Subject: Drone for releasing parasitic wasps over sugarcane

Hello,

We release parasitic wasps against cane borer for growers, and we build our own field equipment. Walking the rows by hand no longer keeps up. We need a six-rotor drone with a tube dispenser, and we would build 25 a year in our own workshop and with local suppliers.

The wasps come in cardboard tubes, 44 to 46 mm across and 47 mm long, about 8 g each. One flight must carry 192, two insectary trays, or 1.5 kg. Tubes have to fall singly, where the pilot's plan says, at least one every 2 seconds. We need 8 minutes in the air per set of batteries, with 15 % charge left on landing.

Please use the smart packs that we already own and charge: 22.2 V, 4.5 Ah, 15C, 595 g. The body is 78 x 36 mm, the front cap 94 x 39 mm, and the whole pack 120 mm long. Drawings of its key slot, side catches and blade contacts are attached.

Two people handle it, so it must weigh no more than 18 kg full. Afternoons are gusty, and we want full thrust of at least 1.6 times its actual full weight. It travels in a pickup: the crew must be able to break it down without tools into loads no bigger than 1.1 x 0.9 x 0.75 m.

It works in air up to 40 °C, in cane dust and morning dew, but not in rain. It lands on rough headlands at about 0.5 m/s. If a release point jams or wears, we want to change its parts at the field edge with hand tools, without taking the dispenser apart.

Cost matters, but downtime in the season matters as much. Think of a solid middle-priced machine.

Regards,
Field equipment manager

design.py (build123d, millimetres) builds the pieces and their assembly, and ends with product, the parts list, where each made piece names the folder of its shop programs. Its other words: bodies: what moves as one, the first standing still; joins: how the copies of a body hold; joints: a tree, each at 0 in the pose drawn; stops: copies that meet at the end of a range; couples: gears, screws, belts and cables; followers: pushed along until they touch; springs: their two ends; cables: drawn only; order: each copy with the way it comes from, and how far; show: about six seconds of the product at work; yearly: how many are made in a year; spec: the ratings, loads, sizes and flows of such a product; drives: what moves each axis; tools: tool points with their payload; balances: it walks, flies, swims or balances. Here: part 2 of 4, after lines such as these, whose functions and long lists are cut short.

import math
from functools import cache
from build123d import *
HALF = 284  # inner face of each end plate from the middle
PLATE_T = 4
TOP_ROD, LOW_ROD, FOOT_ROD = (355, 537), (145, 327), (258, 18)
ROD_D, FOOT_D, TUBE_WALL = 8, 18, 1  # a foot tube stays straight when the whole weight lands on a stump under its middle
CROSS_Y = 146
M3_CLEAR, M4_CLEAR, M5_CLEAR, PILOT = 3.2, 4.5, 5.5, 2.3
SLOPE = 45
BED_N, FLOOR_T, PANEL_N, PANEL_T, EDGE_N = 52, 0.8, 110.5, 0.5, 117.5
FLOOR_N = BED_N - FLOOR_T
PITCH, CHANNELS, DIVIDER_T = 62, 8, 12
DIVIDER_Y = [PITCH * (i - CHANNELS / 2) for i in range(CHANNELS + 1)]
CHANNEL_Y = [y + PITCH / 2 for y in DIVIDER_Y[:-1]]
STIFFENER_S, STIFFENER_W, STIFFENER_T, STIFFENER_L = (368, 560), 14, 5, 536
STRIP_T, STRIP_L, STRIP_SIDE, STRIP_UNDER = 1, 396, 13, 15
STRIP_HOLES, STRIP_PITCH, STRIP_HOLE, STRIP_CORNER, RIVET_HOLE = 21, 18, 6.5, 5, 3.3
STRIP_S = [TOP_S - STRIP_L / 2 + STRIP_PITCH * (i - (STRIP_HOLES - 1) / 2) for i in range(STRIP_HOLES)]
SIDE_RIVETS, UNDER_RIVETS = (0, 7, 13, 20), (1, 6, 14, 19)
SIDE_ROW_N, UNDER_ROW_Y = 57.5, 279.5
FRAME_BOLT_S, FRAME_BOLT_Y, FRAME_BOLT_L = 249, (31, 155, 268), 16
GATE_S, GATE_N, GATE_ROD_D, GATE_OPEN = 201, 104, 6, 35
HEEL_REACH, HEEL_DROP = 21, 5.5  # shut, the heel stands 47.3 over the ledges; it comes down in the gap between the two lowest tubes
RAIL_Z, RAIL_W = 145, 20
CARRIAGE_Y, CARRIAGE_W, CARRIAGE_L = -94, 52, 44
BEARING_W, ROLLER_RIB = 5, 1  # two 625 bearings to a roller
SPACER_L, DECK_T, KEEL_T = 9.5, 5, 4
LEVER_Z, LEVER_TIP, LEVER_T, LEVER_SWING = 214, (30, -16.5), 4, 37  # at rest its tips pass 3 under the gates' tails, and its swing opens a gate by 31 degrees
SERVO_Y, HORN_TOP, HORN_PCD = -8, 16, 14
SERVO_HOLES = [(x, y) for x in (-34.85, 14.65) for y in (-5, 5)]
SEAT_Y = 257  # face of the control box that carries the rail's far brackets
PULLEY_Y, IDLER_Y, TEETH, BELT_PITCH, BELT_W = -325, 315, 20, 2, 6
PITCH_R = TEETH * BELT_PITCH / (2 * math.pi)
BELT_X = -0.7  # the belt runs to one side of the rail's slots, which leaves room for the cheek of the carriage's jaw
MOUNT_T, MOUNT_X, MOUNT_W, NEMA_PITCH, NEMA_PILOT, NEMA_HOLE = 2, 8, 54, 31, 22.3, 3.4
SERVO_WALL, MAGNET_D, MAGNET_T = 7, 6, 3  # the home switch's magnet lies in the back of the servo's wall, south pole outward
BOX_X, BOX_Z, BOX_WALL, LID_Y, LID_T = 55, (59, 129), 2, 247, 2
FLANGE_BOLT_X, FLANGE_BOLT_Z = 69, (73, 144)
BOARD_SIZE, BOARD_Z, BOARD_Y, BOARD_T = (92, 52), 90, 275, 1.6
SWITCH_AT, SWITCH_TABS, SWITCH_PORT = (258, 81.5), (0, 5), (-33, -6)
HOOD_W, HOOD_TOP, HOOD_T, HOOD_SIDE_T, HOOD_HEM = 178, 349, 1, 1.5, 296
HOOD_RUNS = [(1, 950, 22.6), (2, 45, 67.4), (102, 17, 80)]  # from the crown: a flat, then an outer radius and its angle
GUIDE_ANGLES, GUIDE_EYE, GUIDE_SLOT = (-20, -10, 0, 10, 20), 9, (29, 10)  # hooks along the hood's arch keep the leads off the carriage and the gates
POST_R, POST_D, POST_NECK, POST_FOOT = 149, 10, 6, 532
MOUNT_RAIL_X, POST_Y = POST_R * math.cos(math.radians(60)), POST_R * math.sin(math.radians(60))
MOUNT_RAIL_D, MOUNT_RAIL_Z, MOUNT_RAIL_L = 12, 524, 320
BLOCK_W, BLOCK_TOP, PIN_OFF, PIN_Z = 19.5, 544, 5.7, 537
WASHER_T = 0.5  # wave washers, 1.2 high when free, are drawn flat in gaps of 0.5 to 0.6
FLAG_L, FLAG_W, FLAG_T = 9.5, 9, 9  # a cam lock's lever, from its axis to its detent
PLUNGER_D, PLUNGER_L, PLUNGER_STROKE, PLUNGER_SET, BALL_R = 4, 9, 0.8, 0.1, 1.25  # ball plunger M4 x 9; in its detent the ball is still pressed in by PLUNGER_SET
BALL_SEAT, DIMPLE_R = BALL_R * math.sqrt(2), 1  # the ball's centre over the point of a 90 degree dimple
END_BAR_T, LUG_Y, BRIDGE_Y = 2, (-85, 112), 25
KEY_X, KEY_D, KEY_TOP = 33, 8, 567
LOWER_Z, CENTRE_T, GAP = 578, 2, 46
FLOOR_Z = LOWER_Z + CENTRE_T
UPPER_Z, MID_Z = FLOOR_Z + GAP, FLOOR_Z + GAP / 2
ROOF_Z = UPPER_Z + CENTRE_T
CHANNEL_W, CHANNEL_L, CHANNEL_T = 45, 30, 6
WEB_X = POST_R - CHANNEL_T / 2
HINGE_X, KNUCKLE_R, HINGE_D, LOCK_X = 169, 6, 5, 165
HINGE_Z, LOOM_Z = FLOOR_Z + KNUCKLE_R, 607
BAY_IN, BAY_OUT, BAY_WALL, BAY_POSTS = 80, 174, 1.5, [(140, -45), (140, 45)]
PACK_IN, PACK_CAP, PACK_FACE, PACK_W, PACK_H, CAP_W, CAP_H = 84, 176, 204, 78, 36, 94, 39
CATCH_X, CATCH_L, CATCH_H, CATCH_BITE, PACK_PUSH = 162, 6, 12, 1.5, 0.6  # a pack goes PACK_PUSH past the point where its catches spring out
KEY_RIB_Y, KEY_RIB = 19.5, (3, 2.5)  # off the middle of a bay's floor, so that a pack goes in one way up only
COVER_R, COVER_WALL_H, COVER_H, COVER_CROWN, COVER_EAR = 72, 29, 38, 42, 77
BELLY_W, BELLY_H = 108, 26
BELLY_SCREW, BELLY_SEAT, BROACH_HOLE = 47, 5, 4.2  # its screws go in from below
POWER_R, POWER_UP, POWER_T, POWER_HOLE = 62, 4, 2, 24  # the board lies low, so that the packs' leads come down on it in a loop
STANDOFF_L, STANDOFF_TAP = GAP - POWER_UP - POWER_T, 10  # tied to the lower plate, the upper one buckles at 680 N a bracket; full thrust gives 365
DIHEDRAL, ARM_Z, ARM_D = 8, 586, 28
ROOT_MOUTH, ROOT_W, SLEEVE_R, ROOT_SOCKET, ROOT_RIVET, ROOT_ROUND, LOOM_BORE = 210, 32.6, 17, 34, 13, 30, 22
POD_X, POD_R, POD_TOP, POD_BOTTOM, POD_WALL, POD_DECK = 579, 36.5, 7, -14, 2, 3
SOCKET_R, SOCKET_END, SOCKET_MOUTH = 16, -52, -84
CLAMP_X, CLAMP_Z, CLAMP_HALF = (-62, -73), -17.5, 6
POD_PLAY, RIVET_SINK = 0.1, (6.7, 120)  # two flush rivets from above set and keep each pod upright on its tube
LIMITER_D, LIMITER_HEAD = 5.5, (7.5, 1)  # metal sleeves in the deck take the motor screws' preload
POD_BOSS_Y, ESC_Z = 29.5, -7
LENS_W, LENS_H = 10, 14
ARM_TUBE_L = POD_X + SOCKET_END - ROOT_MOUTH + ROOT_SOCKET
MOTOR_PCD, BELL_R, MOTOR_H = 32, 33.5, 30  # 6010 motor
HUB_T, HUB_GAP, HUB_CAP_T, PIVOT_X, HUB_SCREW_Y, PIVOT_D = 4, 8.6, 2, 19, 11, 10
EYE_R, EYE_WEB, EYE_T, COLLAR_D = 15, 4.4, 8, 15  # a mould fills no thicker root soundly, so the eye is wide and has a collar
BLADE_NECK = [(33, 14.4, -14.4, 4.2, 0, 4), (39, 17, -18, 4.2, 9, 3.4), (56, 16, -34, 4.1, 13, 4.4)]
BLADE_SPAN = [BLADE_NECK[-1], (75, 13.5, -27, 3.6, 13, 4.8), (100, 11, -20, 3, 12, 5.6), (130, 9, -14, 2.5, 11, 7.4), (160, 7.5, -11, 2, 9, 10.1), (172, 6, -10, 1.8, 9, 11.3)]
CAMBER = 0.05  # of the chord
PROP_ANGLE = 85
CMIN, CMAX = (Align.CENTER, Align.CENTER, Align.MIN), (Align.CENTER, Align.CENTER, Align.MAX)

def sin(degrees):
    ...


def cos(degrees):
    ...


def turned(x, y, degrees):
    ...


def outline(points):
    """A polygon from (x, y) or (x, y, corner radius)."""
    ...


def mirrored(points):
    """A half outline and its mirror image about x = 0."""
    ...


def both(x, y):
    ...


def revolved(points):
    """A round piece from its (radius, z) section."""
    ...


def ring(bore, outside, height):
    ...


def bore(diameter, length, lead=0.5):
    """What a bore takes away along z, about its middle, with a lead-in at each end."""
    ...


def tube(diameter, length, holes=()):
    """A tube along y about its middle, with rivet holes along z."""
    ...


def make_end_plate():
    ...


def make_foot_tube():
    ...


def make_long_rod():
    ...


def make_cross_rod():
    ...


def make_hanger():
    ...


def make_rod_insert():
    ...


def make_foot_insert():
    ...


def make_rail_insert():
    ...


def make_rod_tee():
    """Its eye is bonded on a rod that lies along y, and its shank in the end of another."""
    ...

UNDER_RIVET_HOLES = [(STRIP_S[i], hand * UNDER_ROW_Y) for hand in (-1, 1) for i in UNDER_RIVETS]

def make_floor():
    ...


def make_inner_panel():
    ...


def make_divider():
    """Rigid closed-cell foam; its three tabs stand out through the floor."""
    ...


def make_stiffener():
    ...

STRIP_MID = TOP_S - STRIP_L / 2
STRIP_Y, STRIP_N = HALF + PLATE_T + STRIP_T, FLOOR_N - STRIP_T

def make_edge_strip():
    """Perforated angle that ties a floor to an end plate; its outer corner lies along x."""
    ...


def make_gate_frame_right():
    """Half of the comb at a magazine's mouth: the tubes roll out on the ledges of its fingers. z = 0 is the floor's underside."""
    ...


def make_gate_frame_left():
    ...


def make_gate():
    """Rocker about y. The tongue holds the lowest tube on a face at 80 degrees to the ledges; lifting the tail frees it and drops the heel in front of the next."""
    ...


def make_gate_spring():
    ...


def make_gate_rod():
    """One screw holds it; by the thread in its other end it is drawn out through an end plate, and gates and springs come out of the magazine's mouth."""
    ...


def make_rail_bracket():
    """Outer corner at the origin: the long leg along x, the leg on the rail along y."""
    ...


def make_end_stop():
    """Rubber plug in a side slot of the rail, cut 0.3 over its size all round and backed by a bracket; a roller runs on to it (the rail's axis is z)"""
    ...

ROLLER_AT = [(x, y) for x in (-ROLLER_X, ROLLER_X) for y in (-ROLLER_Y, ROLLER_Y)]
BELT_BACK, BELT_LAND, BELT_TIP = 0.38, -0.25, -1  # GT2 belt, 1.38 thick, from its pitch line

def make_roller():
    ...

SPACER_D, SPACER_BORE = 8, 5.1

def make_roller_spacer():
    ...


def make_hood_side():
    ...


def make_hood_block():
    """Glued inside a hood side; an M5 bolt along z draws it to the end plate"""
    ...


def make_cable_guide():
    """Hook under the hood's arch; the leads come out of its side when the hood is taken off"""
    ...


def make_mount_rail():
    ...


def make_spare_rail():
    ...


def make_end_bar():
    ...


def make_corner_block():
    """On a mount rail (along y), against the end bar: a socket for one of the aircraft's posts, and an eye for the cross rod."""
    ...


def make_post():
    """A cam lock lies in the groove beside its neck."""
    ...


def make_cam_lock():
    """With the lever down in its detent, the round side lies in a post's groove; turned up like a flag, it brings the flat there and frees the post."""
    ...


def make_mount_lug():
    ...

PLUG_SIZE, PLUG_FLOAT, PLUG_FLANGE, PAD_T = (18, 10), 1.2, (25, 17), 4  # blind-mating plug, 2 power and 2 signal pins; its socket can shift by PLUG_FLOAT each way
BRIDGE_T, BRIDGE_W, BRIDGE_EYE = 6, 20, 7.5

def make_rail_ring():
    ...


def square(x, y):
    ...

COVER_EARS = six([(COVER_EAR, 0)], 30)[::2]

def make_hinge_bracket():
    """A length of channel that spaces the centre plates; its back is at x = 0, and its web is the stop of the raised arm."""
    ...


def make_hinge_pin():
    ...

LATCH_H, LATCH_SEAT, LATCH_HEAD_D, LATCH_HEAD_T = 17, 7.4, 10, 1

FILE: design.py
LATCH_PIVOT_D, LATCH_PIVOT_L = 5.8, 10
LATCH_TURN, LATCH_ROOF, LATCH_PEG_R, LATCH_PEG_D = 90, 7.3, 8, 3.2
LATCH_INSERT_TOP, LATCH_INSERT_L = 16.5, 8
LATCH_REACH, LOCK_R, LOCK_CHAMFER, BALL_OVER = LOCK_X - POST_R, 2, 0.4, 0.75  # shut, the detent's ball has dropped on to the chamfer behind the lock pin
LATCH_DETENT = turned(LATCH_REACH, 0, -2 * math.degrees(math.asin((LOCK_R - LOCK_CHAMFER + BALL_SEAT - BALL_OVER) / LATCH_REACH / 2)))


def make_latch_pivot():
    """Flanged sleeve that a screw clamps on the hinge bracket; the wave washer under its head brakes the latch."""
    r, top = LATCH_PIVOT_D / 2, LATCH_PIVOT_L + LATCH_HEAD_T
    return revolved([(M3_CLEAR / 2, 0), (r - 0.2, 0), (r, 0.2), (r, LATCH_PIVOT_L), (LATCH_HEAD_D / 2, LATCH_PIVOT_L), (LATCH_HEAD_D / 2, top), (M3_CLEAR / 2, top)])


def make_arm_latch():
    """Turns a quarter on its pivot. The blind groove under its nose hooks over the arm's lock pin, and a sprung ball shuts it."""
    peg = turned(-LATCH_PEG_R, 0, -LATCH_TURN / 2)
    with BuildPart() as latch:
        extrude(Plane.XZ * outline([(-14, 10.5), (-7, 10.5), (-6, 3), (24, 3), (24, 16.5, 2.5), (-14, LATCH_H, 1.5)]), amount=7, both=True)
        with BuildSketch():
            Circle(5.5)
            SlotCenterPoint((peg[0] / 2, peg[1] / 2), peg, LATCH_PEG_D + 1)
        extrude(amount=4)
        with Locations(peg):
            Cylinder(LATCH_PEG_D / 2, CENTRE_T, align=CMAX)
        with BuildSketch(Plane.XY.offset(3)):
            Circle(LATCH_REACH + LOCK_R + 0.02)
            Circle(LATCH_REACH - LOCK_R - 0.6, mode=Mode.SUBTRACT)
            with Locations((0, LOCK_R + 0.3)):
                Rectangle(40, 20, align=(Align.MIN, Align.MAX), mode=Mode.INTERSECT)
            with Locations((LATCH_REACH - 0.3, -7.5)):  # lead-in
                Circle(2.8)
        extrude(amount=LATCH_ROOF - 3, mode=Mode.SUBTRACT)
        with Locations((*LATCH_DETENT, LATCH_H)):  # heat-set insert M4 for the ball plunger
            CounterBoreHole(PLUNGER_D / 2 + 0.1, (PLUNGER_D + 1) / 2, LATCH_H - LATCH_INSERT_TOP + LATCH_INSERT_L)
        with Locations((4, 0, 13.3)):  # finger grooves
            with GridLocations(5.5, 14, 6, 2):
                Box(3, 1.6, 4, mode=Mode.SUBTRACT)
        with Locations((0, 0, LATCH_H)):
            CounterBoreHole(LATCH_PIVOT_D / 2 + 0.15, LATCH_HEAD_D / 2 + 0.3, LATCH_H - LATCH_SEAT)
    return latch.part


BAY_W, BAY_H, CHEEK_H = PACK_W + 0.8, PACK_H + 0.8, 20
SOCKET_SIZE = (26, 12)  # blade socket
CONTACTS = [(hand * y, *size) for hand in (-1, 1) for y, *size in ((4, 1.5, 8), (8.5, 0.8, 5), (11.5, 0.8, 5))]  # place, thickness and height of 2 power and 4 signal blades


def make_battery_bay():
    """Slotted sleeve between the centre plates; the pack's catches snap into the windows of its two cheeks."""
    wide, long = BAY_W + 2 * BAY_WALL, BAY_OUT - BAY_IN
    with BuildPart() as bay:
        with BuildSketch(Plane.YZ.offset(BAY_IN)):
            RectangleRounded(wide, BAY_H + 2 * BAY_WALL, 3)
            with Locations(*both(BAY_W / 2 - 3, 0)):  # skids
                Rectangle(2, GAP)
        extrude(amount=long)
        with Locations(*BAY_POSTS):
            Cylinder(3.5, GAP)
            with Locations((0, 0, -GAP / 2)):
                Cylinder(1.5, CENTRE_T - 0.2, align=CMAX)
        with Locations(*[(x, y * 0.92, 0) for x, y in BAY_POSTS]):
            Box(3, 5, GAP)
        with Locations((BAY_OUT, 0, 0)):  # the cheeks are twice as thick as the wall
            Box(BAY_OUT - BAY_POSTS[0][0], wide + 2 * BAY_WALL, CHEEK_H, align=(Align.MAX, Align.CENTER, Align.CENTER))
        with Locations((COVER_EAR + 1, 0, GAP / 2)):  # boss for the top cover
            Box(9, 8, 12, align=CMAX)
        with BuildSketch(Plane.YZ.offset(PACK_IN - 2)):
            RectangleRounded(BAY_W, BAY_H, 2)
        extrude(amount=long, mode=Mode.SUBTRACT)
        for x, lead in ((BAY_OUT - 1.5, 0), (BAY_OUT, 0.6)):  # lead-in
            with BuildSketch(Plane.YZ.offset(x)):
                RectangleRounded(BAY_W + 2 * lead, BAY_H + 2 * lead, 2 + lead)
        loft(mode=Mode.SUBTRACT)
        with Locations((BAY_IN, KEY_RIB_Y, -BAY_H / 2)):
            Box(long - 2, *KEY_RIB, align=(Align.MIN, Align.CENTER, Align.MIN))
        with Locations(*[(x, y, GAP / 2) for x, y in [*BAY_POSTS, (COVER_EAR, 0)]]):
            Hole(PILOT / 2, 10)
        with BuildSketch():  # air slots
            with Locations((127, 0)):
                with GridLocations(1, 13, 1, 5):
                    SlotOverall(70, 8)
        extrude(amount=GAP, both=True, mode=Mode.SUBTRACT)
        with BuildSketch(Plane.XZ):
            with Locations((112, 0)):
                with GridLocations(9, 1, 5, 1):
                    SlotOverall(26, 4, rotation=90)
            with Locations((CATCH_X + CATCH_L, 0)):
                Rectangle(CATCH_L + PACK_PUSH, CATCH_H + 1.4, align=(Align.MAX, Align.CENTER))
        extrude(amount=wide, both=True, mode=Mode.SUBTRACT)
        with Locations((BAY_IN, 0, 0)):
            Box(6, SOCKET_SIZE[0] + 0.2, SOCKET_SIZE[1] + 0.2, mode=Mode.SUBTRACT)
    return bay.part


SHELL_T = 1.5


def faceted(inset, foot):
    with BuildPart() as dome:
        for z, radius in ((foot, COVER_R), (COVER_WALL_H - inset / 2, COVER_R - 2), (COVER_H - inset, COVER_CROWN)):
            with BuildSketch(Plane.XY.offset(z)):
                RegularPolygon(radius - inset / cos(30), 6)
        loft(ruled=True)
    return dome.part


def make_top_cover():
    with BuildPart() as cover:
        add(faceted(0, 0))
        with BuildSketch():
            with PolarLocations(COVER_EAR - 7, 3, 30):
                SlotOverall(24, 10)
            with Locations(*COVER_EARS):
                Circle(1.6, mode=Mode.SUBTRACT)
        extrude(amount=2)
        add(faceted(SHELL_T, -1), mode=Mode.SUBTRACT)
    return cover.part


def make_belly_cover():
    """z = 0 is its rim, under the lower plate."""
    with BuildPart() as cover:
        with BuildSketch():
            RectangleRounded(BELLY_W, BELLY_W, 8)
        extrude(amount=-BELLY_H)
        chamfer(cover.edges().group_by(Axis.Z)[0], 1.2)
        with BuildSketch():
            RectangleRounded(BELLY_W - 2 * SHELL_T, BELLY_W - 2 * SHELL_T, 8 - SHELL_T)
            with Locations(*square(BELLY_SCREW + 1, BELLY_SCREW + 1)):
                Rectangle(12, 12, mode=Mode.SUBTRACT)
        extrude(amount=SHELL_T - BELLY_H, mode=Mode.SUBTRACT)
        with Locations(*[Location((x, y, -BELLY_H), (180, 0, 0)) for x, y in square(BELLY_SCREW, BELLY_SCREW)]):
            CounterBoreHole(1.7, 3.3, BELLY_H - BELLY_SEAT)
        with BuildSketch(Plane.XY.offset(-BELLY_H)):
            with Locations((0, BRIDGE_Y)):
                Rectangle(PLUG_SIZE[0] + 0.2, PLUG_SIZE[1] + 0.2)
            with Locations((KEY_X, BRIDGE_Y)):  # for the dispenser's key pin
                Circle(KEY_D / 2 + PLUG_FLOAT)
            with Locations((0, -20)):  # vents under the radio
                with GridLocations(8, 1, 7, 1):
                    SlotOverall(36, 3, rotation=90)
        extrude(amount=SHELL_T, mode=Mode.SUBTRACT)
    return cover.part


def make_power_board():
    with BuildPart() as board:
        with BuildSketch():
            Circle(POWER_R)
            with Locations(*square(POWER_HOLE, POWER_HOLE)):
                Circle(M3_CLEAR / 2, mode=Mode.SUBTRACT)
        extrude(amount=POWER_T)
    return board.part


# =====================================================================  Arms and rotors

def in_root(x, z):
    """From the centre body's coordinates to the root's, whose origin is the middle of its mouth."""
    u, w = turned(x, z - ARM_Z, -DIHEDRAL)
    return u - ROOT_MOUTH, w


ROOT_PIVOT, ROOT_FACE, ROOT_CHIN = in_root(HINGE_X, HINGE_Z), WEB_X + CHANNEL_T, 55
ROOT_CORNER = HINGE_X - KNUCKLE_R * math.tan(math.radians(ROOT_CHIN / 2))
ROOT_PROFILE = [(0, SLEEVE_R), in_root(ROOT_FACE, ARM_Z + (ROOT_FACE * sin(DIHEDRAL) + SLEEVE_R) / cos(DIHEDRAL)),
                in_root(ROOT_FACE, FLOOR_Z + (ROOT_CORNER - ROOT_FACE) * math.tan(math.radians(ROOT_CHIN))),
                (*in_root(ROOT_CORNER, FLOOR_Z), KNUCKLE_R), in_root(HINGE_X + 10, FLOOR_Z), (-9, -SLEEVE_R, 8), (0, -SLEEVE_R)]
BUSH_D, BUSH_L, LOCK_TOP, LOCK_L, SLEEVE_L = 7, 5, 634.6, 16, 6  # wrapped bushes 5 x 7 x 5 and a hardened dowel pin ISO 8734 4 x 16
LOCK_HOLE, SOCKET_PLAY = (3.97, LOCK_L + 3), 0.05
FLARE_X, FLARE_L = -54, 5  # the bore is countersunk where the leads bend into it when the arm is folded


def make_arm_root():
    with BuildPart() as root:
        extrude(Plane.XZ * outline(ROOT_PROFILE), amount=ROOT_W / 2, both=True)
        for depth, low in ((ROOT_ROUND, 0), (SLEEVE_L, -SLEEVE_R - 1)):  # round back, and a mouth that is round all over
            with BuildSketch(Plane.YZ):
                add(outline(mirrored([(SLEEVE_R + 1, low), (SLEEVE_R + 1, SLEEVE_R + 1)])))
                Circle(SLEEVE_R, mode=Mode.SUBTRACT)
            extrude(amount=-depth, mode=Mode.SUBTRACT)
        with Locations(Plane.YZ):
            CounterBoreHole(LOOM_BORE / 2, ARM_D / 2 + SOCKET_PLAY, ROOT_SOCKET)
            Cone(ARM_D / 2 + SOCKET_PLAY, ARM_D / 2 + SOCKET_PLAY + 0.3, 0.3, align=CMAX, mode=Mode.SUBTRACT)
        with Locations(Plane.YZ.offset(FLARE_X)):
            Cone(LOOM_BORE / 2 + FLARE_L, LOOM_BORE / 2, FLARE_L, align=CMAX, mode=Mode.SUBTRACT)
        with Locations((ROOT_PIVOT[0], 0, ROOT_PIVOT[1])):
            add(bore(BUSH_D, ROOT_W, 0.3), rotation=(90, 0, 0), mode=Mode.SUBTRACT)
        with Locations((-ROOT_RIVET, 0, 0)):
            Cylinder(RIVET_HOLE / 2, 2 * ROOT_W, rotation=(90, 0, 0), mode=Mode.SUBTRACT)
        x, z = in_root(LOCK_X, LOCK_TOP)
        with Locations(Location((x, 0, z), (0, DIHEDRAL, 0))):
            Hole(LOCK_HOLE[0] / 2, LOCK_HOLE[1])
    return root.part


ROOT_RIVET_Y, POD_RIVET_Y = ROOT_SOCKET - ROOT_RIVET - ARM_TUBE_L / 2, [ARM_TUBE_L / 2 + x - SOCKET_END for x in CLAMP_X]


def make_arm_tube():
    """The rivet holes of both ends are drilled in one jig."""
    with BuildPart() as arm:
        add(tube(ARM_D, ARM_TUBE_L, (ROOT_RIVET_Y,)))
        with Locations(*[Plane.YZ * Pos(y, 0) for y in POD_RIVET_Y]):
            Cylinder(RIVET_HOLE / 2, ARM_D, align=CMIN, mode=Mode.SUBTRACT)
    return arm.part


MOTOR_SCREWS = [turned(MOTOR_PCD / 2, 0, 45 + 90 * k) for k in range(4)]
POD_BOSSES = [(0, -POD_BOSS_Y), (0, POD_BOSS_Y)]
PHASE_X = 21


def make_motor_pod():
    """Drum for the speed controller, with a split socket for the arm tube; the origin is where the motor's and the tube's axes cross."""
    keel, inside = CLAMP_Z - 4.5, POD_R - POD_WALL
    with BuildPart() as pod:
        with BuildSketch(Plane.YZ.offset(SOCKET_MOUTH)):
            Circle(SOCKET_R)
            add(outline(mirrored([(SOCKET_R - 1.5, -6), (CLAMP_HALF, keel, 2)])))
            with Locations(*both(SOCKET_R - 0.4, -2)):  # bead along each side
                Circle(1.2)
        extrude(amount=40)
        extrude(Plane.XZ * outline([(SOCKET_MOUTH, -1, 2), (-77, -14), (-77, keel - 1), (-57, keel - 1, 5), (-44, POD_BOTTOM + 0.5), (-44, POD_TOP - 0.5), (-53, SOCKET_R + 0.5, 5), (-77, SOCKET_R + 0.5)]),
                amount=POD_R, both=True, mode=Mode.INTERSECT)
        with BuildPart() as drum:
            with BuildSketch(Plane.XY.offset(POD_BOTTOM)) as plan:
                Circle(POD_R)
                with Locations((-38, 0)):
                    Rectangle(24, 24)
                fillet(plan.vertices().filter_by(lambda v: -36 < v.X < -30), 14)
            extrude(amount=POD_TOP - POD_BOTTOM)
            fillet(drum.edges().filter_by(Plane.XY), 0.8)
        with BuildSketch(Plane.XY.offset(POD_BOTTOM)):
            Circle(inside)
        extrude(amount=POD_TOP - POD_BOTTOM - POD_DECK, mode=Mode.SUBTRACT)
        with Locations(*[(x, y + math.copysign(1.3, y), ESC_Z + BOARD_T) for x, y in POD_BOSSES]):
            Box(7, 9, POD_TOP - ESC_Z - BOARD_T - 1, align=CMIN)
        with Locations(*[(x, y, ESC_Z) for x, y in POD_BOSSES]):
            Cylinder(PILOT / 2, 12, align=CMIN, mode=Mode.SUBTRACT)
        with Locations(Plane.YZ.offset(SOCKET_END)):
            r, mouth = ARM_D / 2 + POD_PLAY, SOCKET_MOUTH - SOCKET_END
            add(revolved([(0, 0), (r, 0), (r, mouth + 8), (r + 0.5, mouth + 6), (r + 0.5, mouth - 1), (0, mouth - 1)]), mode=Mode.SUBTRACT)
        with BuildSketch(Plane.YZ.offset(SOCKET_END)):  # way for the leads
            with Locations((0, -3.5)):
                Circle(7)
        extrude(amount=22, mode=Mode.SUBTRACT)
        with Locations(*[(x, 0, SOCKET_R) for x in CLAMP_X]):
            CounterSinkHole(RIVET_HOLE / 2, RIVET_SINK[0] / 2, 4, RIVET_SINK[1])
        with Locations((SOCKET_END + 2, 0, 0)):  # the clamp's slit
            Box(40, 1.5, 30, align=(Align.MAX, Align.CENTER, Align.MAX), mode=Mode.SUBTRACT)
        with Locations(*[Plane(origin=(x, CLAMP_HALF + 8, CLAMP_Z), z_dir=(0, 1, 0)) for x in CLAMP_X]):
            CounterBoreHole(1.7, 3.3, 8, 30)
        with BuildSketch(Plane.XZ.offset(CLAMP_HALF)):  # pockets for the nuts
            with Locations(*[(x, CLAMP_Z) for x in CLAMP_X]):
                RegularPolygon(2.85, 6, major_radius=False)
        extrude(amount=8, mode=Mode.SUBTRACT)
        with BuildSketch(Plane.XY.offset(POD_TOP)):
            with Locations(*MOTOR_SCREWS):
                Circle(LIMITER_D / 2 + POD_PLAY)
            Circle(8)
            with PolarLocations(PHASE_X + 1, 4):  # phase leads and cooling air
                SlotOverall(14, 8, rotation=90)
        extrude(amount=-POD_DECK, mode=Mode.SUBTRACT)
        with Locations((POD_R, 0, POD_BOTTOM)):
            Box(8, LENS_W + 0.2, LENS_H, align=CMIN, mode=Mode.SUBTRACT)
    return pod.part


def make_pod_cover():
    """Vented underside; its two posts clamp the speed controller."""
    with BuildPart() as cover:
        with BuildSketch():
            Circle(POD_R - POD_WALL - 0.2)
            for radius in range(9, 30, 5):
                vents = PolarLocations(radius, 4 * round(radius / 3)).local_locations
                with Locations(*[vent for vent in vents if all((vent.position - Vector(boss)).length > 7 for boss in POD_BOSSES)]):
                    Rectangle(3.4, 2.6, mode=Mode.SUBTRACT)
            Circle(4, mode=Mode.SUBTRACT)
        extrude(amount=SHELL_T)
        with Locations(*POD_BOSSES):
            Cylinder(4.3, ESC_Z - POD_BOTTOM, align=CMIN)
        with Locations(*[Location((x, y, 0), (180, 0, 0)) for x, y in POD_BOSSES]):
            CounterBoreHole(1.6, 3, 3)
    return cover.part


def make_pod_lens():
    with BuildPart() as lens:
        with BuildSketch():
            Circle(POD_R)
            Circle(POD_R - POD_WALL, mode=Mode.SUBTRACT)
            Rectangle(2 * POD_R, LENS_W, align=(Align.MIN, Align.CENTER), mode=Mode.INTERSECT)
        extrude(amount=LENS_H)
    return lens.part


HUB_SCREWS, HUB_PIVOTS = [(0, -HUB_SCREW_Y), (0, HUB_SCREW_Y)], both(PIVOT_X, 0)
HUB_STOP_H, HUB_BOSS_D, HUB_PILOT, BLADE_WASHER = 5, 7, 4, (10.4, COLLAR_D)
HUB_POSTS = (HUB_BOSS_D - 0.6, PIVOT_D - 0.2)


def hub_outline():
    x, y = PIVOT_X + 7, HUB_SCREW_Y + HUB_BOSS_D / 2 + 0.5
    return outline([(x, -6, 4), (x, 6, 4), (12, y, 3), (-12, y, 3), (-x, 6, 4), (-x, -6, 4), (-12, -y, 3), (12, -y, 3)])


def make_prop_hub():
    """Two posts carry the blades; a folded blade lies against the ends of the two ribs."""
    with BuildPart() as hub:
        extrude(hub_outline(), amount=HUB_T, dir=(0, 0, 1))
        with BuildSketch(Plane.XY.offset(HUB_T)):
            with Locations(*HUB_SCREWS):
                SlotOverall(2 * (PIVOT_X - EYE_R), HUB_BOSS_D)
        extrude(amount=HUB_STOP_H)
        with BuildSketch(Plane.XY.offset(HUB_T)):
            for places, diameter in zip((HUB_SCREWS, HUB_PIVOTS), HUB_POSTS):
                with Locations(*places):
                    Circle(diameter / 2)
        extrude(amount=HUB_GAP)
        for places, diameter in ((HUB_SCREWS, M3_CLEAR), (HUB_PIVOTS, 3), ([(0, 0)], HUB_PILOT)):
            with Locations(*places):
                Hole(diameter / 2)
    return hub.part


def make_hub_cap():
    with BuildPart() as cap:
        with BuildSketch():
            SlotCenterToCenter(2 * PIVOT_X, BLADE_WASHER[1])
            SlotCenterToCenter(2 * HUB_SCREW_Y, 8, rotation=90)
            with Locations(*HUB_SCREWS, *HUB_PIVOTS):
                Circle(M3_CLEAR / 2, mode=Mode.SUBTRACT)
        extrude(amount=HUB_CAP_T)
    return cap.part


def foil_point(row, along, up=0):
    """A point of a section: along runs from -1 at the trailing edge to 1 at the leading edge, up from -1 to 1 about the mean line."""
    radius, lead, trail, thick, pitch, height = row
    y, foil = (lead + trail) / 2 + (lead - trail) / 2 * along, min(pitch / 5, 1)
    z = thick / 2 * up * (1 + 0.35 * foil * along) + CAMBER * foil * (lead - trail) * (1 - along ** 2)
    return radius - PIVOT_X, y, height + z + y * math.tan(math.radians(pitch))


def blade_section(row):
    """A cambered aerofoil with a blunt trailing edge; the section at the root is symmetric."""
    points = [foil_point(row, cos(22.5 * k), sin(22.5 * k)) for k in range(16)]
    return Face(Wire([Edge.make_spline(points, periodic=True, parameters=list(range(17)))]))


@cache
def make_blade_ccw():
    """Glass-filled nylon; the origin is the foot of its pivot. Blades are weighed and paired to 0.05 g.

    At full speed it pulls with 1500 N: 14 MPa across the eye and 51 MPa at the edge of its hole (28 in hover), where moist nylon bears 110."""
    with BuildPart() as blade:
        loft([blade_section(row) for row in BLADE_NECK], ruled=True)
        loft([blade_section(row) for row in BLADE_SPAN])
        with BuildSketch(Plane.XY.offset(EYE_T / 2)):
            Circle(EYE_R)
            Rectangle(EYE_R, 2 * EYE_R, align=(Align.MIN, Align.CENTER))
        extrude(amount=EYE_WEB / 2, both=True)
        Cylinder(COLLAR_D / 2, EYE_T, align=CMIN)
        Hole(PIVOT_D / 2)
    return blade.part


def make_blade_cw():
    """Every second rotor turns the other way, so that their torques cancel."""
    with BuildPart() as blade:
        add(mirror(make_blade_ccw(), about=Plane.XZ, mode=Mode.PRIVATE))
    return blade.part


# =====================================================================  Bought units

def make_motor_base():
    with BuildPart() as base:
        with BuildSketch():
            Circle(29)
            with PolarLocations(24, 4):  # open between its four arms
                SlotOverall(18, 14, mode=Mode.SUBTRACT)
            with Locations(*MOTOR_SCREWS):
                Circle(1.5, mode=Mode.SUBTRACT)
        extrude(amount=4.5)
        Cylinder(10.5, 24, align=CMIN)  # bearing tube
        add(revolved([(0, 0), (8, 0), (8, 8), (7, 8), (7, 19), (8, 19), (8, 24), (0, 24)]), mode=Mode.SUBTRACT)
    return base.part


def make_motor_stator():
    """60 x 10 stack with 24 wound teeth."""
    with BuildPart() as stator:
        add(revolved([(10.5, 10), (19, 10), (19, 7), (28.5, 7), (28.5, 10), (30, 10), (30, 20), (28.5, 20), (28.5, 23), (19, 23), (19, 20), (10.5, 20)]))
        with PolarLocations(25, 24, 7.5):
            Box(12.5, 1.2, 60, mode=Mode.SUBTRACT)
    return stator.part


def make_motor_bearing():
    return ring(8, 16, 5)


def make_motor_bell():
    """Bell with its magnet ring, and the shaft with the collar that keeps it in the bearings."""
    with BuildPart() as bell:
        add(revolved([(0, 0.5), (5.3, 0.5), (5.3, 2.9), (3.98, 2.9), (3.98, 24.1), (5.3, 24.1), (5.3, 25), (15, 25), (15, 26.5), (27, 26.5), (31.8, 24), (31.8, 20.5), (30.3, 20.5), (30.3, 9.5),
                      (32.3, 9.5), (32.3, 5), (BELL_R, 5), (BELL_R, 25), (BELL_R - 1, 25.6), (27.5, 28.5), (15, 28.5), (15, MOTOR_H), (1.98, MOTOR_H), (1.98, MOTOR_H + 2.5), (0, MOTOR_H + 2.5)]))
        with BuildSketch(Plane.XY.offset(23.5)):
            with PolarLocations(23.5, 12):  # cooling slots
                Rectangle(12, 5)
        extrude(amount=6, mode=Mode.SUBTRACT)
        with BuildSketch(Plane.XY.offset(23)):  # vent notches round the rim
            with PolarLocations(BELL_R, 24, 7.5):
                Rectangle(2.4, 4)
        extrude(amount=4, mode=Mode.SUBTRACT)
        with Locations((0, 0, 21)):  # seam between the magnet ring and its cap
            add(ring(2 * BELL_R - 0.8, 2 * BELL_R + 1, 0.5), mode=Mode.SUBTRACT)
        with Locations(*[(x, y, MOTOR_H) for x, y in HUB_SCREWS]):
            Hole(1.5, 5)
    return bell.part


ESC_R = 24


def make_speed_controller():
    """Round board with its heat sink below, its capacitors above and the pod's lamp at its rim."""
    with BuildPart() as unit:
        with BuildSketch():
            Circle(ESC_R)
            SlotCenterToCenter(2 * POD_BOSS_Y, 8, rotation=90)
            with Locations((ESC_R + 2, 0)):
                Rectangle(10, 8)
            with Locations(*POD_BOSSES):
                Circle(1.6, mode=Mode.SUBTRACT)
        extrude(amount=BOARD_T)
        Box(32, 30, 1.5, align=CMAX)
        with GridLocations(1, 5.6, 1, 6):
            Box(32, 1.5, 4.5, align=CMAX)
        with Locations((8, 0, BOARD_T)):
            Box(16, 14, 6, align=CMIN)
        with Locations((ESC_R + 5, 0, BOARD_T)):
            Box(3, 5, 2.5, align=CMIN)
    return unit.part


def make_battery():
    """Smart pack: four lamp slots and a button in its face. On each side a sprung arm carries a square-backed catch, which lets go only when its ribbed grip is squeezed with about 15 N."""
    grip_x, arm_root, side, arm_t, swing = (PACK_CAP + PACK_FACE) / 2 - 1, PACK_FACE - 3, PACK_W / 2, 2, 2.8
    with BuildPart() as pack:
        with BuildSketch(Plane.YZ.offset(PACK_IN)):
            RectangleRounded(PACK_W, PACK_H, 2)
        extrude(amount=PACK_CAP - PACK_IN)
        with Locations(((PACK_CAP + PACK_FACE) / 2, 0, 0)):
            Box(PACK_FACE - PACK_CAP, CAP_W, CAP_H)
        chamfer(pack.edges().group_by(Axis.X)[-1], 1.2)
        with BuildSketch(Plane.YZ.offset(PACK_FACE)):
            with Locations((-9.5, 0)):
                with GridLocations(9.7, 1, 4, 1):
                    Rectangle(2, 10)
            with Locations((26, 0)):
                Circle(8.5)
                Circle(7.5, mode=Mode.SUBTRACT)
                Circle(1.8)
        extrude(amount=-1.5, mode=Mode.SUBTRACT)
        for hand in (-1, 1):
            with Locations((grip_x, hand * CAP_W / 2, 0)):
                Box(17, CAP_W - PACK_W, 30, mode=Mode.SUBTRACT)
            with BuildSketch():  # room for the arm to bend in
                Polygon(*[(x, hand * y) for x, y in ((CATCH_X - 1, side - arm_t - swing), (arm_root, side - arm_t - swing), (arm_root, side + 0.5), (CATCH_X - 1, side + 0.5))][::hand], align=None)
            extrude(amount=CATCH_H / 2 + 0.5, both=True, mode=Mode.SUBTRACT)
            back, tip = CATCH_X + CATCH_L, BAY_W / 2 + CATCH_BITE
            with BuildSketch():
                Polygon(*[(x, hand * y) for x, y in ((CATCH_X, side - arm_t), (arm_root, side - arm_t), (arm_root, side), (back, side), (back, tip), (back - 1.5, tip), (CATCH_X, side))][::hand], align=None)
                with Locations((grip_x - 4, hand * (side + 2.5))):
                    Rectangle(3, 6)
            extrude(amount=CATCH_H / 2, both=True)
            with BuildSketch():  # ribbed grip
                with Locations((grip_x, hand * (CAP_W / 2 - 1.75))):
                    Rectangle(14, 2.5)
                with Locations((grip_x, hand * (CAP_W / 2 - 0.5))):
                    with GridLocations(3, 1, 4, 1):
                        Rectangle(1.2, 1.6, mode=Mode.SUBTRACT)
            extrude(amount=13.5, both=True)
        with Locations((PACK_IN, KEY_RIB_Y, -PACK_H / 2)):
            Box(PACK_CAP - PACK_IN, KEY_RIB[0] + 1.2, KEY_RIB[1], align=(Align.MIN, Align.CENTER, Align.MIN), mode=Mode.SUBTRACT)
        for y, thick, high in CONTACTS:
            with Locations((PACK_IN, y, 0)):
                Box(14, thick + 0.1, high + 0.4, mode=Mode.SUBTRACT)
    return pack.part


def make_battery_socket():
    with BuildPart() as socket:
        with Locations((BAY_IN - 2, 0, 0)):
            Box(8, *SOCKET_SIZE)
        with Locations((PACK_IN - 1 - PACK_PUSH / 2, 0, 0)):
            Box(2 - PACK_PUSH, SOCKET_SIZE[0] + 6, SOCKET_SIZE[1] + 6)
        for y, thick, high in CONTACTS:
            with Locations((PACK_IN + 2, y, 0)):
                Box(8, thick, high)
    return socket.part

def module(long, wide, high):
    """A cased electronic unit."""
    with BuildPart() as unit:
        Box(long, wide, high, align=CMIN)
        fillet(unit.edges().filter_by(Axis.Z), 3)
    return unit.part


def make_flight_controller():
    return module(64, 42, 19)


def make_radio():
    return module(40, 44, 16)


def make_satellite_receiver():
    return revolved([(0, 0), (22, 0), (22, -8), (20, -10), (0, -10)])


def make_payload_plug():
    with BuildPart() as plug:
        Box(PLUG_SIZE[0] + 5, PLUG_SIZE[1] + 5, 3, align=CMIN)
        Box(*PLUG_SIZE, 8, align=CMAX)
        Box(PLUG_SIZE[0] - 4, PLUG_SIZE[1] - 4, 15, align=CMAX)
        chamfer(plug.edges().group_by(Axis.Z)[0], 1)
    return plug.part


PLUG_Z = LOWER_Z - BELLY_H + SHELL_T


def make_payload_socket():
    high = PLUG_Z - 8.5 - MOUNT_RAIL_Z
    with BuildPart() as socket:
        with Locations((0, 0, -4)):
            Box(*PLUG_SIZE, high + 4, align=CMIN)
        with Locations((0, 0, BRIDGE_T / 2 + PAD_T)):
            Box(*PLUG_FLANGE, 2, align=CMIN)
        with Locations((0, 0, high)):
            Box(PLUG_SIZE[0] - 3.6, PLUG_SIZE[1] - 3.6, 8, align=CMAX, mode=Mode.SUBTRACT)
        chamfer(socket.faces().sort_by(Axis.Z)[-1].inner_wires()[0].edges(), 1)
    return socket.part


def make_tube_cap():
    """Its three ribs are 10.6 across, and are drawn folded over in the tube"""
    ribs = [p for z in (-7.5, -5, -2.5) for p in ((4.3, z), (5.04, z + 1), (5.04, z + 1.6), (4.3, z + 1.6))]
    return revolved([(0, -7.5), *ribs, (4.3, 0), (6, 0), (6, 2), (4.5, 3.5), (0, 4)])


def make_stepper():
    with BuildPart() as motor:
        Box(42.3, 42.3, 34, align=CMAX)
        chamfer(motor.edges().filter_by(Axis.Z), 4.5)
        Cylinder(11, 2, align=CMIN)
        with Locations((0, 0, 2)):
            Hole(2.6, 9)
        with GridLocations(NEMA_PITCH, NEMA_PITCH, 2, 2):
            Hole(1.5, 4.5)
    return motor.part


def make_stepper_shaft():
    with BuildPart() as shaft:
        add(revolved([(0, -6.8), (2.5, -6.8), (2.5, 23.7), (2.2, 24), (0, 24)]))
        with Locations((4.5, 0, 16.5)):
            Box(5, 5, 15, mode=Mode.SUBTRACT)
    return shaft.part


def toothed_wheel(bore):
    """20 teeth GT2 between two flanges, about z = 0."""
    with BuildPart() as wheel:
        with BuildSketch():
            Circle(PITCH_R + BELT_LAND)
            with PolarLocations(PITCH_R + BELT_LAND, TEETH, 180 / TEETH):
                Rectangle(1.6, 1.3, mode=Mode.SUBTRACT)
        extrude(amount=3.5, both=True)
        with Locations((0, 0, -4), (0, 0, 4)):
            Cylinder(8, 1)
        Hole(bore / 2)
    return wheel.part


PULLEY_SCREWS = [Rot(0, 0, 0), Rot(0, 0, 90)]  # the first bears on the shaft's flat


def make_pulley():
    with BuildPart() as pulley:
        add(toothed_wheel(5))
        with Locations((0, 0, 4.5)):
            add(ring(5, 16, 7))
        with Locations(*[turn * Location(Plane.YZ.offset(8)) * Pos(0, 8) for turn in PULLEY_SCREWS]):
            Hole(1.5, 7)
    return pulley.part


def make_idler():
    return toothed_wheel(8.06)


def make_idler_sleeve():
    return revolved([(2.55, BELT_X - MOUNT_X), (5, BELT_X - MOUNT_X), (5, -4.6), (4, -4.6), (4, 4.6), (5, 4.6), (5, 5.5), (2.55, 5.5)])


BELT_SPAN = IDLER_Y - PULLEY_Y
BELT_TEETH = BELT_SPAN + TEETH


def on_belt(s, out):
    """The point s along the loop from the top of the pulley, and that far outside the pitch line."""
    half, s = divmod(s, BELT_TEETH * BELT_PITCH / 2)
    angle = max(s - BELT_SPAN, 0) / PITCH_R
    x, y = min(s, BELT_SPAN) + (PITCH_R + out) * math.sin(angle), (PITCH_R + out) * math.cos(angle)
    return (BELT_SPAN - x, -y) if half else (x, y)


def make_belt():
    tooth = [(-0.6, BELT_LAND), (-0.35, BELT_TIP), (0.35, BELT_TIP), (0.6, BELT_LAND)]
    with BuildPart() as belt:
        with BuildSketch():
            with Locations((BELT_SPAN / 2, 0)):
                SlotCenterToCenter(BELT_SPAN, 2 * (PITCH_R + BELT_BACK))
        back = belt.pending_faces.pop().outer_wire()
        inside = Wire.make_polygon([on_belt((k + 0.5) * BELT_PITCH + u, out) for k in range(BELT_TEETH) for u, out in tooth])
        extrude(Face(back, [inside]).translate((0, 0, -BELT_W / 2)), amount=BELT_W, dir=(0, 0, 1))
    return belt.part


def make_bearing_inner():
    return ring(5, 8.5, BEARING_W)


def make_bearing_outer():
    return ring(8.6, 16, BEARING_W)


def make_eccentric_spacer():
    with BuildPart() as spacer:
        with BuildSketch():
            with Locations((0.5, 0)):
                RegularPolygon(5, 6, major_radius=False, rotation=30)
        extrude(amount=5)
        Cylinder(SPACER_D / 2, SPACER_L, align=CMIN)
        with Locations((0.5, 0)):
            Cylinder(3.5, 2.5, align=CMAX)
        Hole(SPACER_BORE / 2)
    return spacer.part


def make_servo():
    """The underside of its ears lies on z = 0, and its output on the z axis."""
    with BuildPart() as case:
        with Locations((-10.1, 0, -26.7)):
            Box(40.4, 20, 36.7, align=CMIN)
        fillet(case.edges().filter_by(Axis.Z), 1)
        with BuildSketch():
            with Locations((-10.1, 0)):
                RectangleRounded(54.5, 20, 1.6)
            with Locations(*SERVO_HOLES):
                Circle(1.7, mode=Mode.SUBTRACT)
        extrude(amount=2.5)
        with Locations((0, 0, 10), (-8, 0, 10)):
            Cylinder(6.5, 1.6, align=CMIN)
        with Locations((0, 0, 11.6)):
            Hole(3, 5)
    return case.part


def make_servo_horn():
    with BuildPart() as horn:
        add(revolved([(0, 6.8), (2.95, 6.8), (2.95, 11.8), (4.5, 11.8), (4.5, HORN_TOP - 3), (10, HORN_TOP - 3), (10, HORN_TOP), (0, HORN_TOP)]))
        with Locations((0, -HORN_PCD / 2, HORN_TOP), (0, HORN_PCD / 2, HORN_TOP)):
            Hole(1.5, 3)
    return horn.part


HOME_REACH, HOME_L = 37.5, 50  # set by its nuts to about 5 from the magnet at the end stop, which is more than the rubber plugs give


def make_home_sensor():
    return revolved([(0, 0), (4, 0), (4, -HOME_L), (0, -HOME_L)])


def make_home_magnet():
    return revolved([(0, 0), (MAGNET_D / 2, 0), (MAGNET_D / 2, MAGNET_T), (0, MAGNET_T)])


def make_beam_sensor():
    return revolved([(0, 10), (3, 10), (3.8, 9), (3.8, 0), (2.7, 0), (2.7, -PLATE_T), (0, -PLATE_T)])


def make_power_switch():
    with BuildPart() as switch:
        Box(15, 10.5, 1.5, align=CMIN)
        Box(13.4, 8.4, 10.5, align=CMAX)
        with Locations(*[(x, 0, -10.5) for x in SWITCH_TABS]):
            Box(0.5, 2.8, 6, align=CMAX)
        with BuildSketch(Plane.XZ):
            Polygon((-5, 1.5), (5, 1.5), (5, 4.5), (-5, 2), align=None)
            for hand in (-1, 1):
                Polygon((hand * 6.7, -BOX_WALL), (hand * 7.35, -BOX_WALL), (hand * 6.7, -7), align=None)
        extrude(amount=3, both=True)
    return switch.part


def make_light_pipe():
    """Glued into the control lid; it ends just over a lamp of the board."""
    return revolved([(0, 0.8), (1.3, 0.6), (1.9, 0), (1.5, 0), (1.5, -16), (0, -16)])


TIE_Z, SUPPLY_D = (360, 485), 3


def make_cable_tie():
    """Drawn round a hanger at the origin and the supply lead behind it."""
    with BuildPart() as tie:
        with BuildSketch():
            for grow, mode in ((1, Mode.ADD), (0, Mode.SUBTRACT)):
                with Locations((0, SUPPLY_D / 2)):
                    SlotCenterToCenter(SUPPLY_D, ROD_D + 2 * grow, rotation=90, mode=mode)
        extrude(amount=1.25, both=True)
        with Locations((0, ROD_D / 2 + SUPPLY_D + 2.1, 0)):
            Box(5, 3.6, 4.7)
    return tie.part


def make_belly_nut():
    """Its knurled shank broaches itself into the lower plate."""
    return revolved([(1.5, 1.5), (2.8, 1.5), (2.8, 0), (BROACH_HOLE / 2 + 0.02, 0), (BROACH_HOLE / 2 + 0.02, -1.5), (1.5, -1.5)])


def make_detent_body():
    """Threaded sleeve of a ball plunger; its nose lies on z = 0."""
    lip, slot = 0.12 * BALL_R, (0.6, 0.7)
    mouth = math.sqrt(BALL_R ** 2 - (BALL_R - PLUNGER_STROKE - lip) ** 2) + 0.02
    with BuildPart() as body:
        Cylinder(PLUNGER_D / 2, PLUNGER_L, align=CMAX)
        chamfer(body.edges().filter_by(GeomType.CIRCLE), 0.08 * PLUNGER_D)
        Cylinder(mouth, lip, align=CMAX, mode=Mode.SUBTRACT)  # rolled in, keeps the ball
        with Locations((0, 0, -lip)):
            Cylinder(BALL_R + 0.05, 0.6 * PLUNGER_L, align=CMAX, mode=Mode.SUBTRACT)  # room for the spring
        with Locations((0, 0, -PLUNGER_L)):
            Box(2 * PLUNGER_D, *slot, align=CMIN, mode=Mode.SUBTRACT)
    return body.part


def make_detent_ball():
    with BuildPart() as ball:
        with Locations((0, 0, PLUNGER_STROKE - BALL_R)):
            Sphere(BALL_R)
    return ball.part


def make_deck_sleeve():
    """Headed compression limiter; z = 0 is the deck's top."""
    head, foot = LIMITER_HEAD[0] / 2, -POD_DECK - LIMITER_HEAD[1]
    return revolved([(1.7, 0), (LIMITER_D / 2 - 0.3, 0), (LIMITER_D / 2, -0.3), (LIMITER_D / 2, -POD_DECK), (head, -POD_DECK), (head, foot), (1.7, foot)])


def make_standoff():
    with BuildPart() as standoff:
        with BuildSketch():
            RegularPolygon(2.75, 6, major_radius=False)
        extrude(amount=STANDOFF_L)
        with Locations((0, 0, 0), (0, 0, STANDOFF_L)):
            Cylinder(1.5, 2 * STANDOFF_TAP, mode=Mode.SUBTRACT)
    return standoff.part


def make_slot_nut():
    """z = 0 bears under the lips of the rail's groove."""
    with BuildPart() as nut:
        extrude(Plane.YZ * outline(mirrored([(2.9, 1), (2.9, 0), (5, 0), (5, -1.6), (3, -3.6)])), amount=3, both=True)
        Hole(2)
    return nut.part


# =====================================================================  Standard fasteners

KEY = {3: 2.5, 4: 3, 5: 4}
BUTTON = {3: (5.7, 1.65, 2), 4: (7.6, 2.2, 2.5), 5: (9.5, 2.75, 3)}
CAP = {3: 5.5, 4: 7, 5: 8.5}
NUT = {3: (5.5, 2.4, 4), 4: (7, 3.2, 5), 5: (8, 4.7, 6.2), 8: (13, 4, 4)}


def socket_screw(section, key, depth):
    with BuildPart() as screw:
        add(revolved(section))
        with BuildSketch(Plane.XY.offset(max(z for _, z in section))):
            RegularPolygon(key / 2, 6, major_radius=False)
        extrude(amount=-depth, mode=Mode.SUBTRACT)
    return screw.part


def shank(d, length):
    return [(0, -length), (0.38 * d, -length), (d / 2, 0.12 * d - length)]


@cache
def button_screw(d, length):
    head, high, key = BUTTON[d]
    return socket_screw([*shank(d, length), (d / 2, 0), (head / 2, 0), (head / 2, 0.15 * high), (0.43 * head, 0.55 * high), (0.62 * key, high), (0, high)], key, 0.6 * high)


@cache
def cap_screw(d, length):
    return socket_screw([*shank(d, length), (d / 2, 0), (CAP[d] / 2, 0), (CAP[d] / 2, 0.9 * d), (0.45 * CAP[d], d), (0, d)], KEY[d], 0.55 * d)


def countersunk_screw(d, length):
    return socket_screw([*shank(d, length), (d / 2, -0.62 * d), (1.12 * d, 0), (0, 0)], BUTTON[d][2], 0.44 * d)


def wafer_screw(d, length):
    """Its wide, thin head spreads the load on the floor, and the tubes roll over it."""
    return socket_screw([*shank(d, length), (d / 2, 0), (4, 0), (4, 0.4), (3, 0.8), (0, 0.8)], d / 2, 1.5)


def set_screw(d, length):
    return socket_screw([*shank(d, length), (d / 2, 0), (0, 0)], d / 2, 2)


@cache
def tapping_screw(length):
    with BuildPart() as screw:
        add(revolved([(0, -length), (0.3, -length), (1.45, 2.3 - length), (1.45, 0), (2.75, 0), (2.75, 1.4), (1.8, 2.4), (0, 2.4)]))
        with Locations((0, 0, 2.4)):
            Box(2.8, 0.7, 2.4, mode=Mode.SUBTRACT)
            Box(0.7, 2.8, 2.4, mode=Mode.SUBTRACT)
    return screw.part


@cache
def nut(d):
    flats, high, whole = NUT[d]
    with BuildPart() as piece:
        with BuildSketch():
            RegularPolygon(flats / 2, 6, major_radius=False)
        extrude(amount=high)
        Cylinder(0.46 * flats, whole, align=CMIN)
        Hole(d / 2)
    return piece.part


def heat_set_insert(d, length):
    return revolved([(d / 2, 0), (d / 2 + 0.5, 0), (d / 2 + 0.5, -length), (d / 2, -length)])


def rivet_tail(grip):
    return [(1.6, -grip), (2.3, -grip - 0.4), (2.3, -grip - 1.3), (1.7, -grip - 3.2), (0, -grip - 3.2)]


def blind_rivet(grip):
    return revolved([(0, 1.3), (1.2, 1.3), (2.4, 1), (3.3, 0.45), (3.3, 0), (1.6, 0), *rivet_tail(grip)])


def flush_rivet(grip):
    return revolved([(0, 0), (RIVET_SINK[0] / 2, 0), (1.6, -1), *rivet_tail(grip)])


def make_e_clip():
    with BuildPart() as clip:
        with BuildSketch():
            Circle(3.5)
            Circle(1.6, mode=Mode.SUBTRACT)
            Rectangle(8, 2.7, align=(Align.MIN, Align.CENTER), mode=Mode.SUBTRACT)
        extrude(amount=0.6)
    return clip.part


def make_lock_pin():
    return revolved([(0, 0), (LOCK_R - LOCK_CHAMFER, 0), (LOCK_R, LOCK_CHAMFER), (LOCK_R, LOCK_L - LOCK_CHAMFER), (LOCK_R - LOCK_CHAMFER, LOCK_L), (0, LOCK_L)])


# =====================================================================  Places

X, Y, Z = Vector(1, 0, 0), Vector(0, 1, 0), Vector(0, 0, 1)
HANDS = (-1, 1)


def at(x, y, z, up=Z, across=None):
    """A place whose z axis points along up."""
    return Location(Plane(origin=(x, y, z), z_dir=up, x_dir=across or (Y if abs(up.X) > 0.5 else X)))


ENDS = [Rot(0, 0, 0), Rot(0, 0, 180)]  # near end, far end
SIDES = [turn * Rot(0, -SLOPE, 0) for turn in ENDS]  # right magazine, left magazine
GATES = [side * Pos(GATE_S, y, GATE_N) for side in SIDES for y in CHANNEL_Y]
STRIPS = [side * Pos(STRIP_MID, 0, STRIP_N) * turn * Pos(0, -STRIP_Y, 0) for side in SIDES for turn in ENDS]
LONG_RODS = both(*TOP_ROD) + both(*LOW_ROD)
TEES = ([at(hand * TOP_ROD[0], y, TOP_ROD[1], hand * X, Z) for y in (-CROSS_Y, CROSS_Y) for hand in HANDS]
        + [at(x, y, TOP_ROD[1], Z, Y) for x, y in square(LOW_ROD[0], CROSS_Y)] + [at(x, y, LOW_ROD[1], -Z) for x, y in square(LOW_ROD[0], CROSS_Y)])
CORNERS = [Pos(x, y, MOUNT_RAIL_Z) * ENDS[y < 0] for x, y in square(MOUNT_RAIL_X, POST_Y)]
LOCKS = [corner * at(-BLOCK_W / 2 - WASHER_T, -PIN_OFF, PIN_Z - MOUNT_RAIL_Z, -X, -Y) for corner in CORNERS]
LOCK_BALLS = [place * at(0, -FLAG_L, BALL_SEAT - DIMPLE_R - WASHER_T, -Z) for place in LOCKS]
RAIL_SEATS = [(hand, y, inward) for y, inward in ((-HALF, 1), (SEAT_Y, -1)) for hand in HANDS]
HOOD_BOLTS = [(x, end) for end in HANDS for x in (-FLANGE_BOLT_X, FLANGE_BOLT_X)]
HOOD_FLAT, HOOD_R = HOOD_RUNS[0][:2]
GUIDES = [Pos(0, math.copysign(HOOD_FLAT, angle) if angle else 0, HOOD_TOP - HOOD_R) * Rot(-angle, 0, 0) * Pos(0, 0, HOOD_R - HOOD_T) for angle in GUIDE_ANGLES]
CARRIAGE = Pos(0, CARRIAGE_Y, RAIL_Z)
ROLLERS = [CARRIAGE * Pos(x, y) for x, y in ROLLER_AT]
ROLLER_BEARINGS = [place * Pos(0, 0, z) for place in ROLLERS for z in (-ROLLER_RIB / 2 - BEARING_W, ROLLER_RIB / 2)]
SERVO = at(0, CARRIAGE_Y + SERVO_Y, LEVER_Z, Y, Z)
STEPPER = at(MOUNT_X + MOUNT_T, PULLEY_Y, RAIL_Z, -X, Z)
PULLEY, IDLER = at(BELT_X, PULLEY_Y, RAIL_Z, -X, Z), at(BELT_X, IDLER_Y, RAIL_Z, -X, Z)
BOX = at(0, HALF, 0, -Y)
BOARD = at(0, BOARD_Y, BOARD_Z, -Y)
STATIONS = [Rot(0, 0, 60 * k) for k in range(6)]
LATCHES = [station * Pos(POST_R, 0, ROOF_Z) for station in STATIONS]
LATCH_BALLS = [place * at(*LATCH_DETENT, LOCK_TOP + BALL_OVER - ROOF_Z, -Z) for place in LATCHES]
BAYS = [Rot(0, 0, 60 * k + 30) * Pos(0, 0, MID_Z) for k in range(6)]
ARMS = [station * Pos(0, 0, ARM_Z) * Rot(0, -DIHEDRAL, 0) for station in STATIONS]
PODS = [arm * Pos(POD_X, 0, 0) for arm in ARMS]
MOTORS = [pod * Pos(0, 0, POD_TOP) for pod in PODS]
ROTORS = [motor * Rot(0, 0, PROP_ANGLE) for motor in MOTORS]
BLADES = [rotor * turn * Pos(PIVOT_X, 0, MOTOR_H + HUB_T) for rotor in ROTORS for turn in ENDS]
HUB_TOP = MOTOR_H + HUB_T + HUB_GAP + HUB_CAP_T
OUTSIDE = HALF + PLATE_T
POWER_Z = FLOOR_Z + POWER_UP + POWER_T

if __name__ == "__main__":
    m3x8, m3x10, m3_nut, m4_nut, m5_nut, short_tapper = button_screw(3, 8), button_screw(3, 10), nut(3), nut(4), nut(5), tapping_screw(9.5)
    end_plate, foot_tube, long_rod, cross_rod, hanger, rod_tee = make_end_plate(), make_foot_tube(), make_long_rod(), make_cross_rod(), make_hanger(), make_rod_tee()
    rod_insert, foot_insert, rail_insert = make_rod_insert(), make_foot_insert(), make_rail_insert()
    floor, inner_panel, divider, stiffener, edge_strip = make_floor(), make_inner_panel(), make_divider(), make_stiffener(), make_edge_strip()
    frame_right, frame_left, gate, gate_spring, gate_rod = make_gate_frame_right(), make_gate_frame_left(), make_gate(), make_gate_spring(), make_gate_rod()
    side_rivet, floor_rivet, arm_rivet = blind_rivet(STRIP_T + PLATE_T), blind_rivet(STRIP_T + FLOOR_T), blind_rivet(ROOT_W / 2 - ARM_D / 2 + TUBE_WALL + 0.15)
    rail_bracket, slot_nut, end_stop, roller, roller_spacer, eccentric = make_rail_bracket(), make_slot_nut(), make_end_stop(), make_roller(), make_roller_spacer(), make_eccentric_spacer()
    bearing_inner, bearing_outer, beam_sensor, hood_side, hood_block = make_bearing_inner(), make_bearing_outer(), make_beam_sensor(), make_hood_side(), make_hood_block()
    mount_rail, end_bar, corner_block, mount_lug, cam_lock, post = make_mount_rail(), make_end_bar(), make_corner_block(), make_mount_lug(), make_cam_lock(), make_post()
    spare_rail, rail_ring, tube_cap = make_spare_rail(), make_rail_ring(), make_tube_cap()
    hinge_bracket, hinge_pin, e_clip, arm_latch, latch_pivot = make_hinge_bracket(), make_hinge_pin(), make_e_clip(), make_arm_latch(), make_latch_pivot()
    battery_bay, battery, battery_socket = make_battery_bay(), make_battery(), make_battery_socket()
    arm_root, arm_tube, lock_pin, motor_pod, pod_cover, pod_lens = make_arm_root(), make_arm_tube(), make_lock_pin(), make_motor_pod(), make_pod_cover(), make_pod_lens()
    motor_base, motor_stator, motor_bearing, motor_bell, speed_controller = make_motor_base(), make_motor_stator(), make_motor_bearing(), make_motor_bell(), make_speed_controller()
    prop_hub, hub_cap, blade_ccw, blade_cw = make_prop_hub(), make_hub_cap(), make_blade_ccw(), make_blade_cw()
    bush, latch_washer, blade_washer, hood_insert, board_spacer = ring(HINGE_D, BUSH_D + 0.02, BUSH_L), ring(6, LATCH_HEAD_D, WASHER_T), ring(*BLADE_WASHER, WASHER_T), heat_set_insert(5, 8), ring(3, 6, POWER_UP)
    gate_rod_screw, frame_screw, post_stud, lock_washer, light_pipe = countersunk_screw(3, 10), wafer_screw(3, FRAME_BOLT_L), set_screw(3, 16), ring(5.3, 10, WASHER_T), make_light_pipe()
    roller_shim, belly_nut, cable_tie, cable_guide = ring(5, SPACER_D, ROLLER_RIB), make_belly_nut(), make_cable_tie(), make_cable_guide()
    standoff, deck_sleeve, plunger_body, plunger_ball, latch_insert = make_standoff(), make_deck_sleeve(), make_detent_body(), make_detent_ball(), heat_set_insert(PLUNGER_D, LATCH_INSERT_L)
    pod_rivet, bridge_rivet = flush_rivet(SOCKET_R - ARM_D / 2 + TUBE_WALL + 0.15), blind_rivet(BRIDGE_EYE - MOUNT_RAIL_D / 2 + TUBE_WALL + 0.3)

    assembly = Compound(children=[
        *[end * at(0, -HALF, 0, -Y) * end_plate for end in ENDS],  # End plate
        *[Pos(x, 0, z) * foot_tube for x, z in both(*FOOT_ROD)],  # Foot tube
        *[at(x, end * HALF, z, end * Y) * foot_insert for x, z in both(*FOOT_ROD) for end in HANDS],  # Foot insert
        *[at(x, end * OUTSIDE, z, end * Y) * m3x10 for x, z in both(*FOOT_ROD) for end in HANDS],  # Foot screw
        *[Pos(x, 0, z) * Rot(0, 90 * (z == TOP_ROD[1]), 0) * long_rod for x, z in LONG_RODS],  # Long rod
        *[at(x, end * HALF, z, end * Y) * rod_insert for x, z in LONG_RODS for end in HANDS],  # Rod insert
        *[at(x, end * OUTSIDE, z, end * Y) * m3x10 for x, z in LONG_RODS for end in HANDS],  # Rod screw
        *[Pos(0, y, TOP_ROD[1]) * Rot(0, 0, 90) * cross_rod for y in (-CROSS_Y, CROSS_Y)],  # Cross rod
        *[Pos(x, y, (TOP_ROD[1] + LOW_ROD[1]) / 2) * Rot(90, 0, 0) * hanger for x, y in square(LOW_ROD[0], CROSS_Y)],  # Hanger
        *[place * rod_tee for place in TEES],  # Rod tee

        *[side * Pos(0, 0, FLOOR_N) * floor for side in SIDES],  # Floor
        *[side * Pos(0, 0, PANEL_N) * inner_panel for side in SIDES],  # Inner panel
        *[side * at(0, y + DIVIDER_T / 2, 0, -Y) * divider for side in SIDES for y in DIVIDER_Y],  # Divider
        *[side * Pos(s, 0, FLOOR_N - STIFFENER_T / 2) * stiffener for side in SIDES for s in STIFFENER_S],  # Stiffener
        *[side * Pos(GATE_S + HEEL_REACH, 0, PANEL_N + PANEL_T + STIFFENER_T / 2) * stiffener for side in SIDES],  # Stiffener
        *[place * edge_strip for place in STRIPS],  # Edge strip
        *[side * at(STRIP_S[i], end * STRIP_Y, SIDE_ROW_N, end * Y) * side_rivet for side in SIDES for end in HANDS for i in SIDE_RIVETS],  # Side rivet
        *[side * at(s, y, STRIP_N, -Z) * floor_rivet for side in SIDES for s, y in UNDER_RIVET_HOLES],  # Floor rivet
        *[side * Pos(0, 0, FLOOR_N) * frame_right for side in SIDES],  # Gate frame right
        *[side * Pos(0, 0, FLOOR_N) * frame_left for side in SIDES],  # Gate frame left
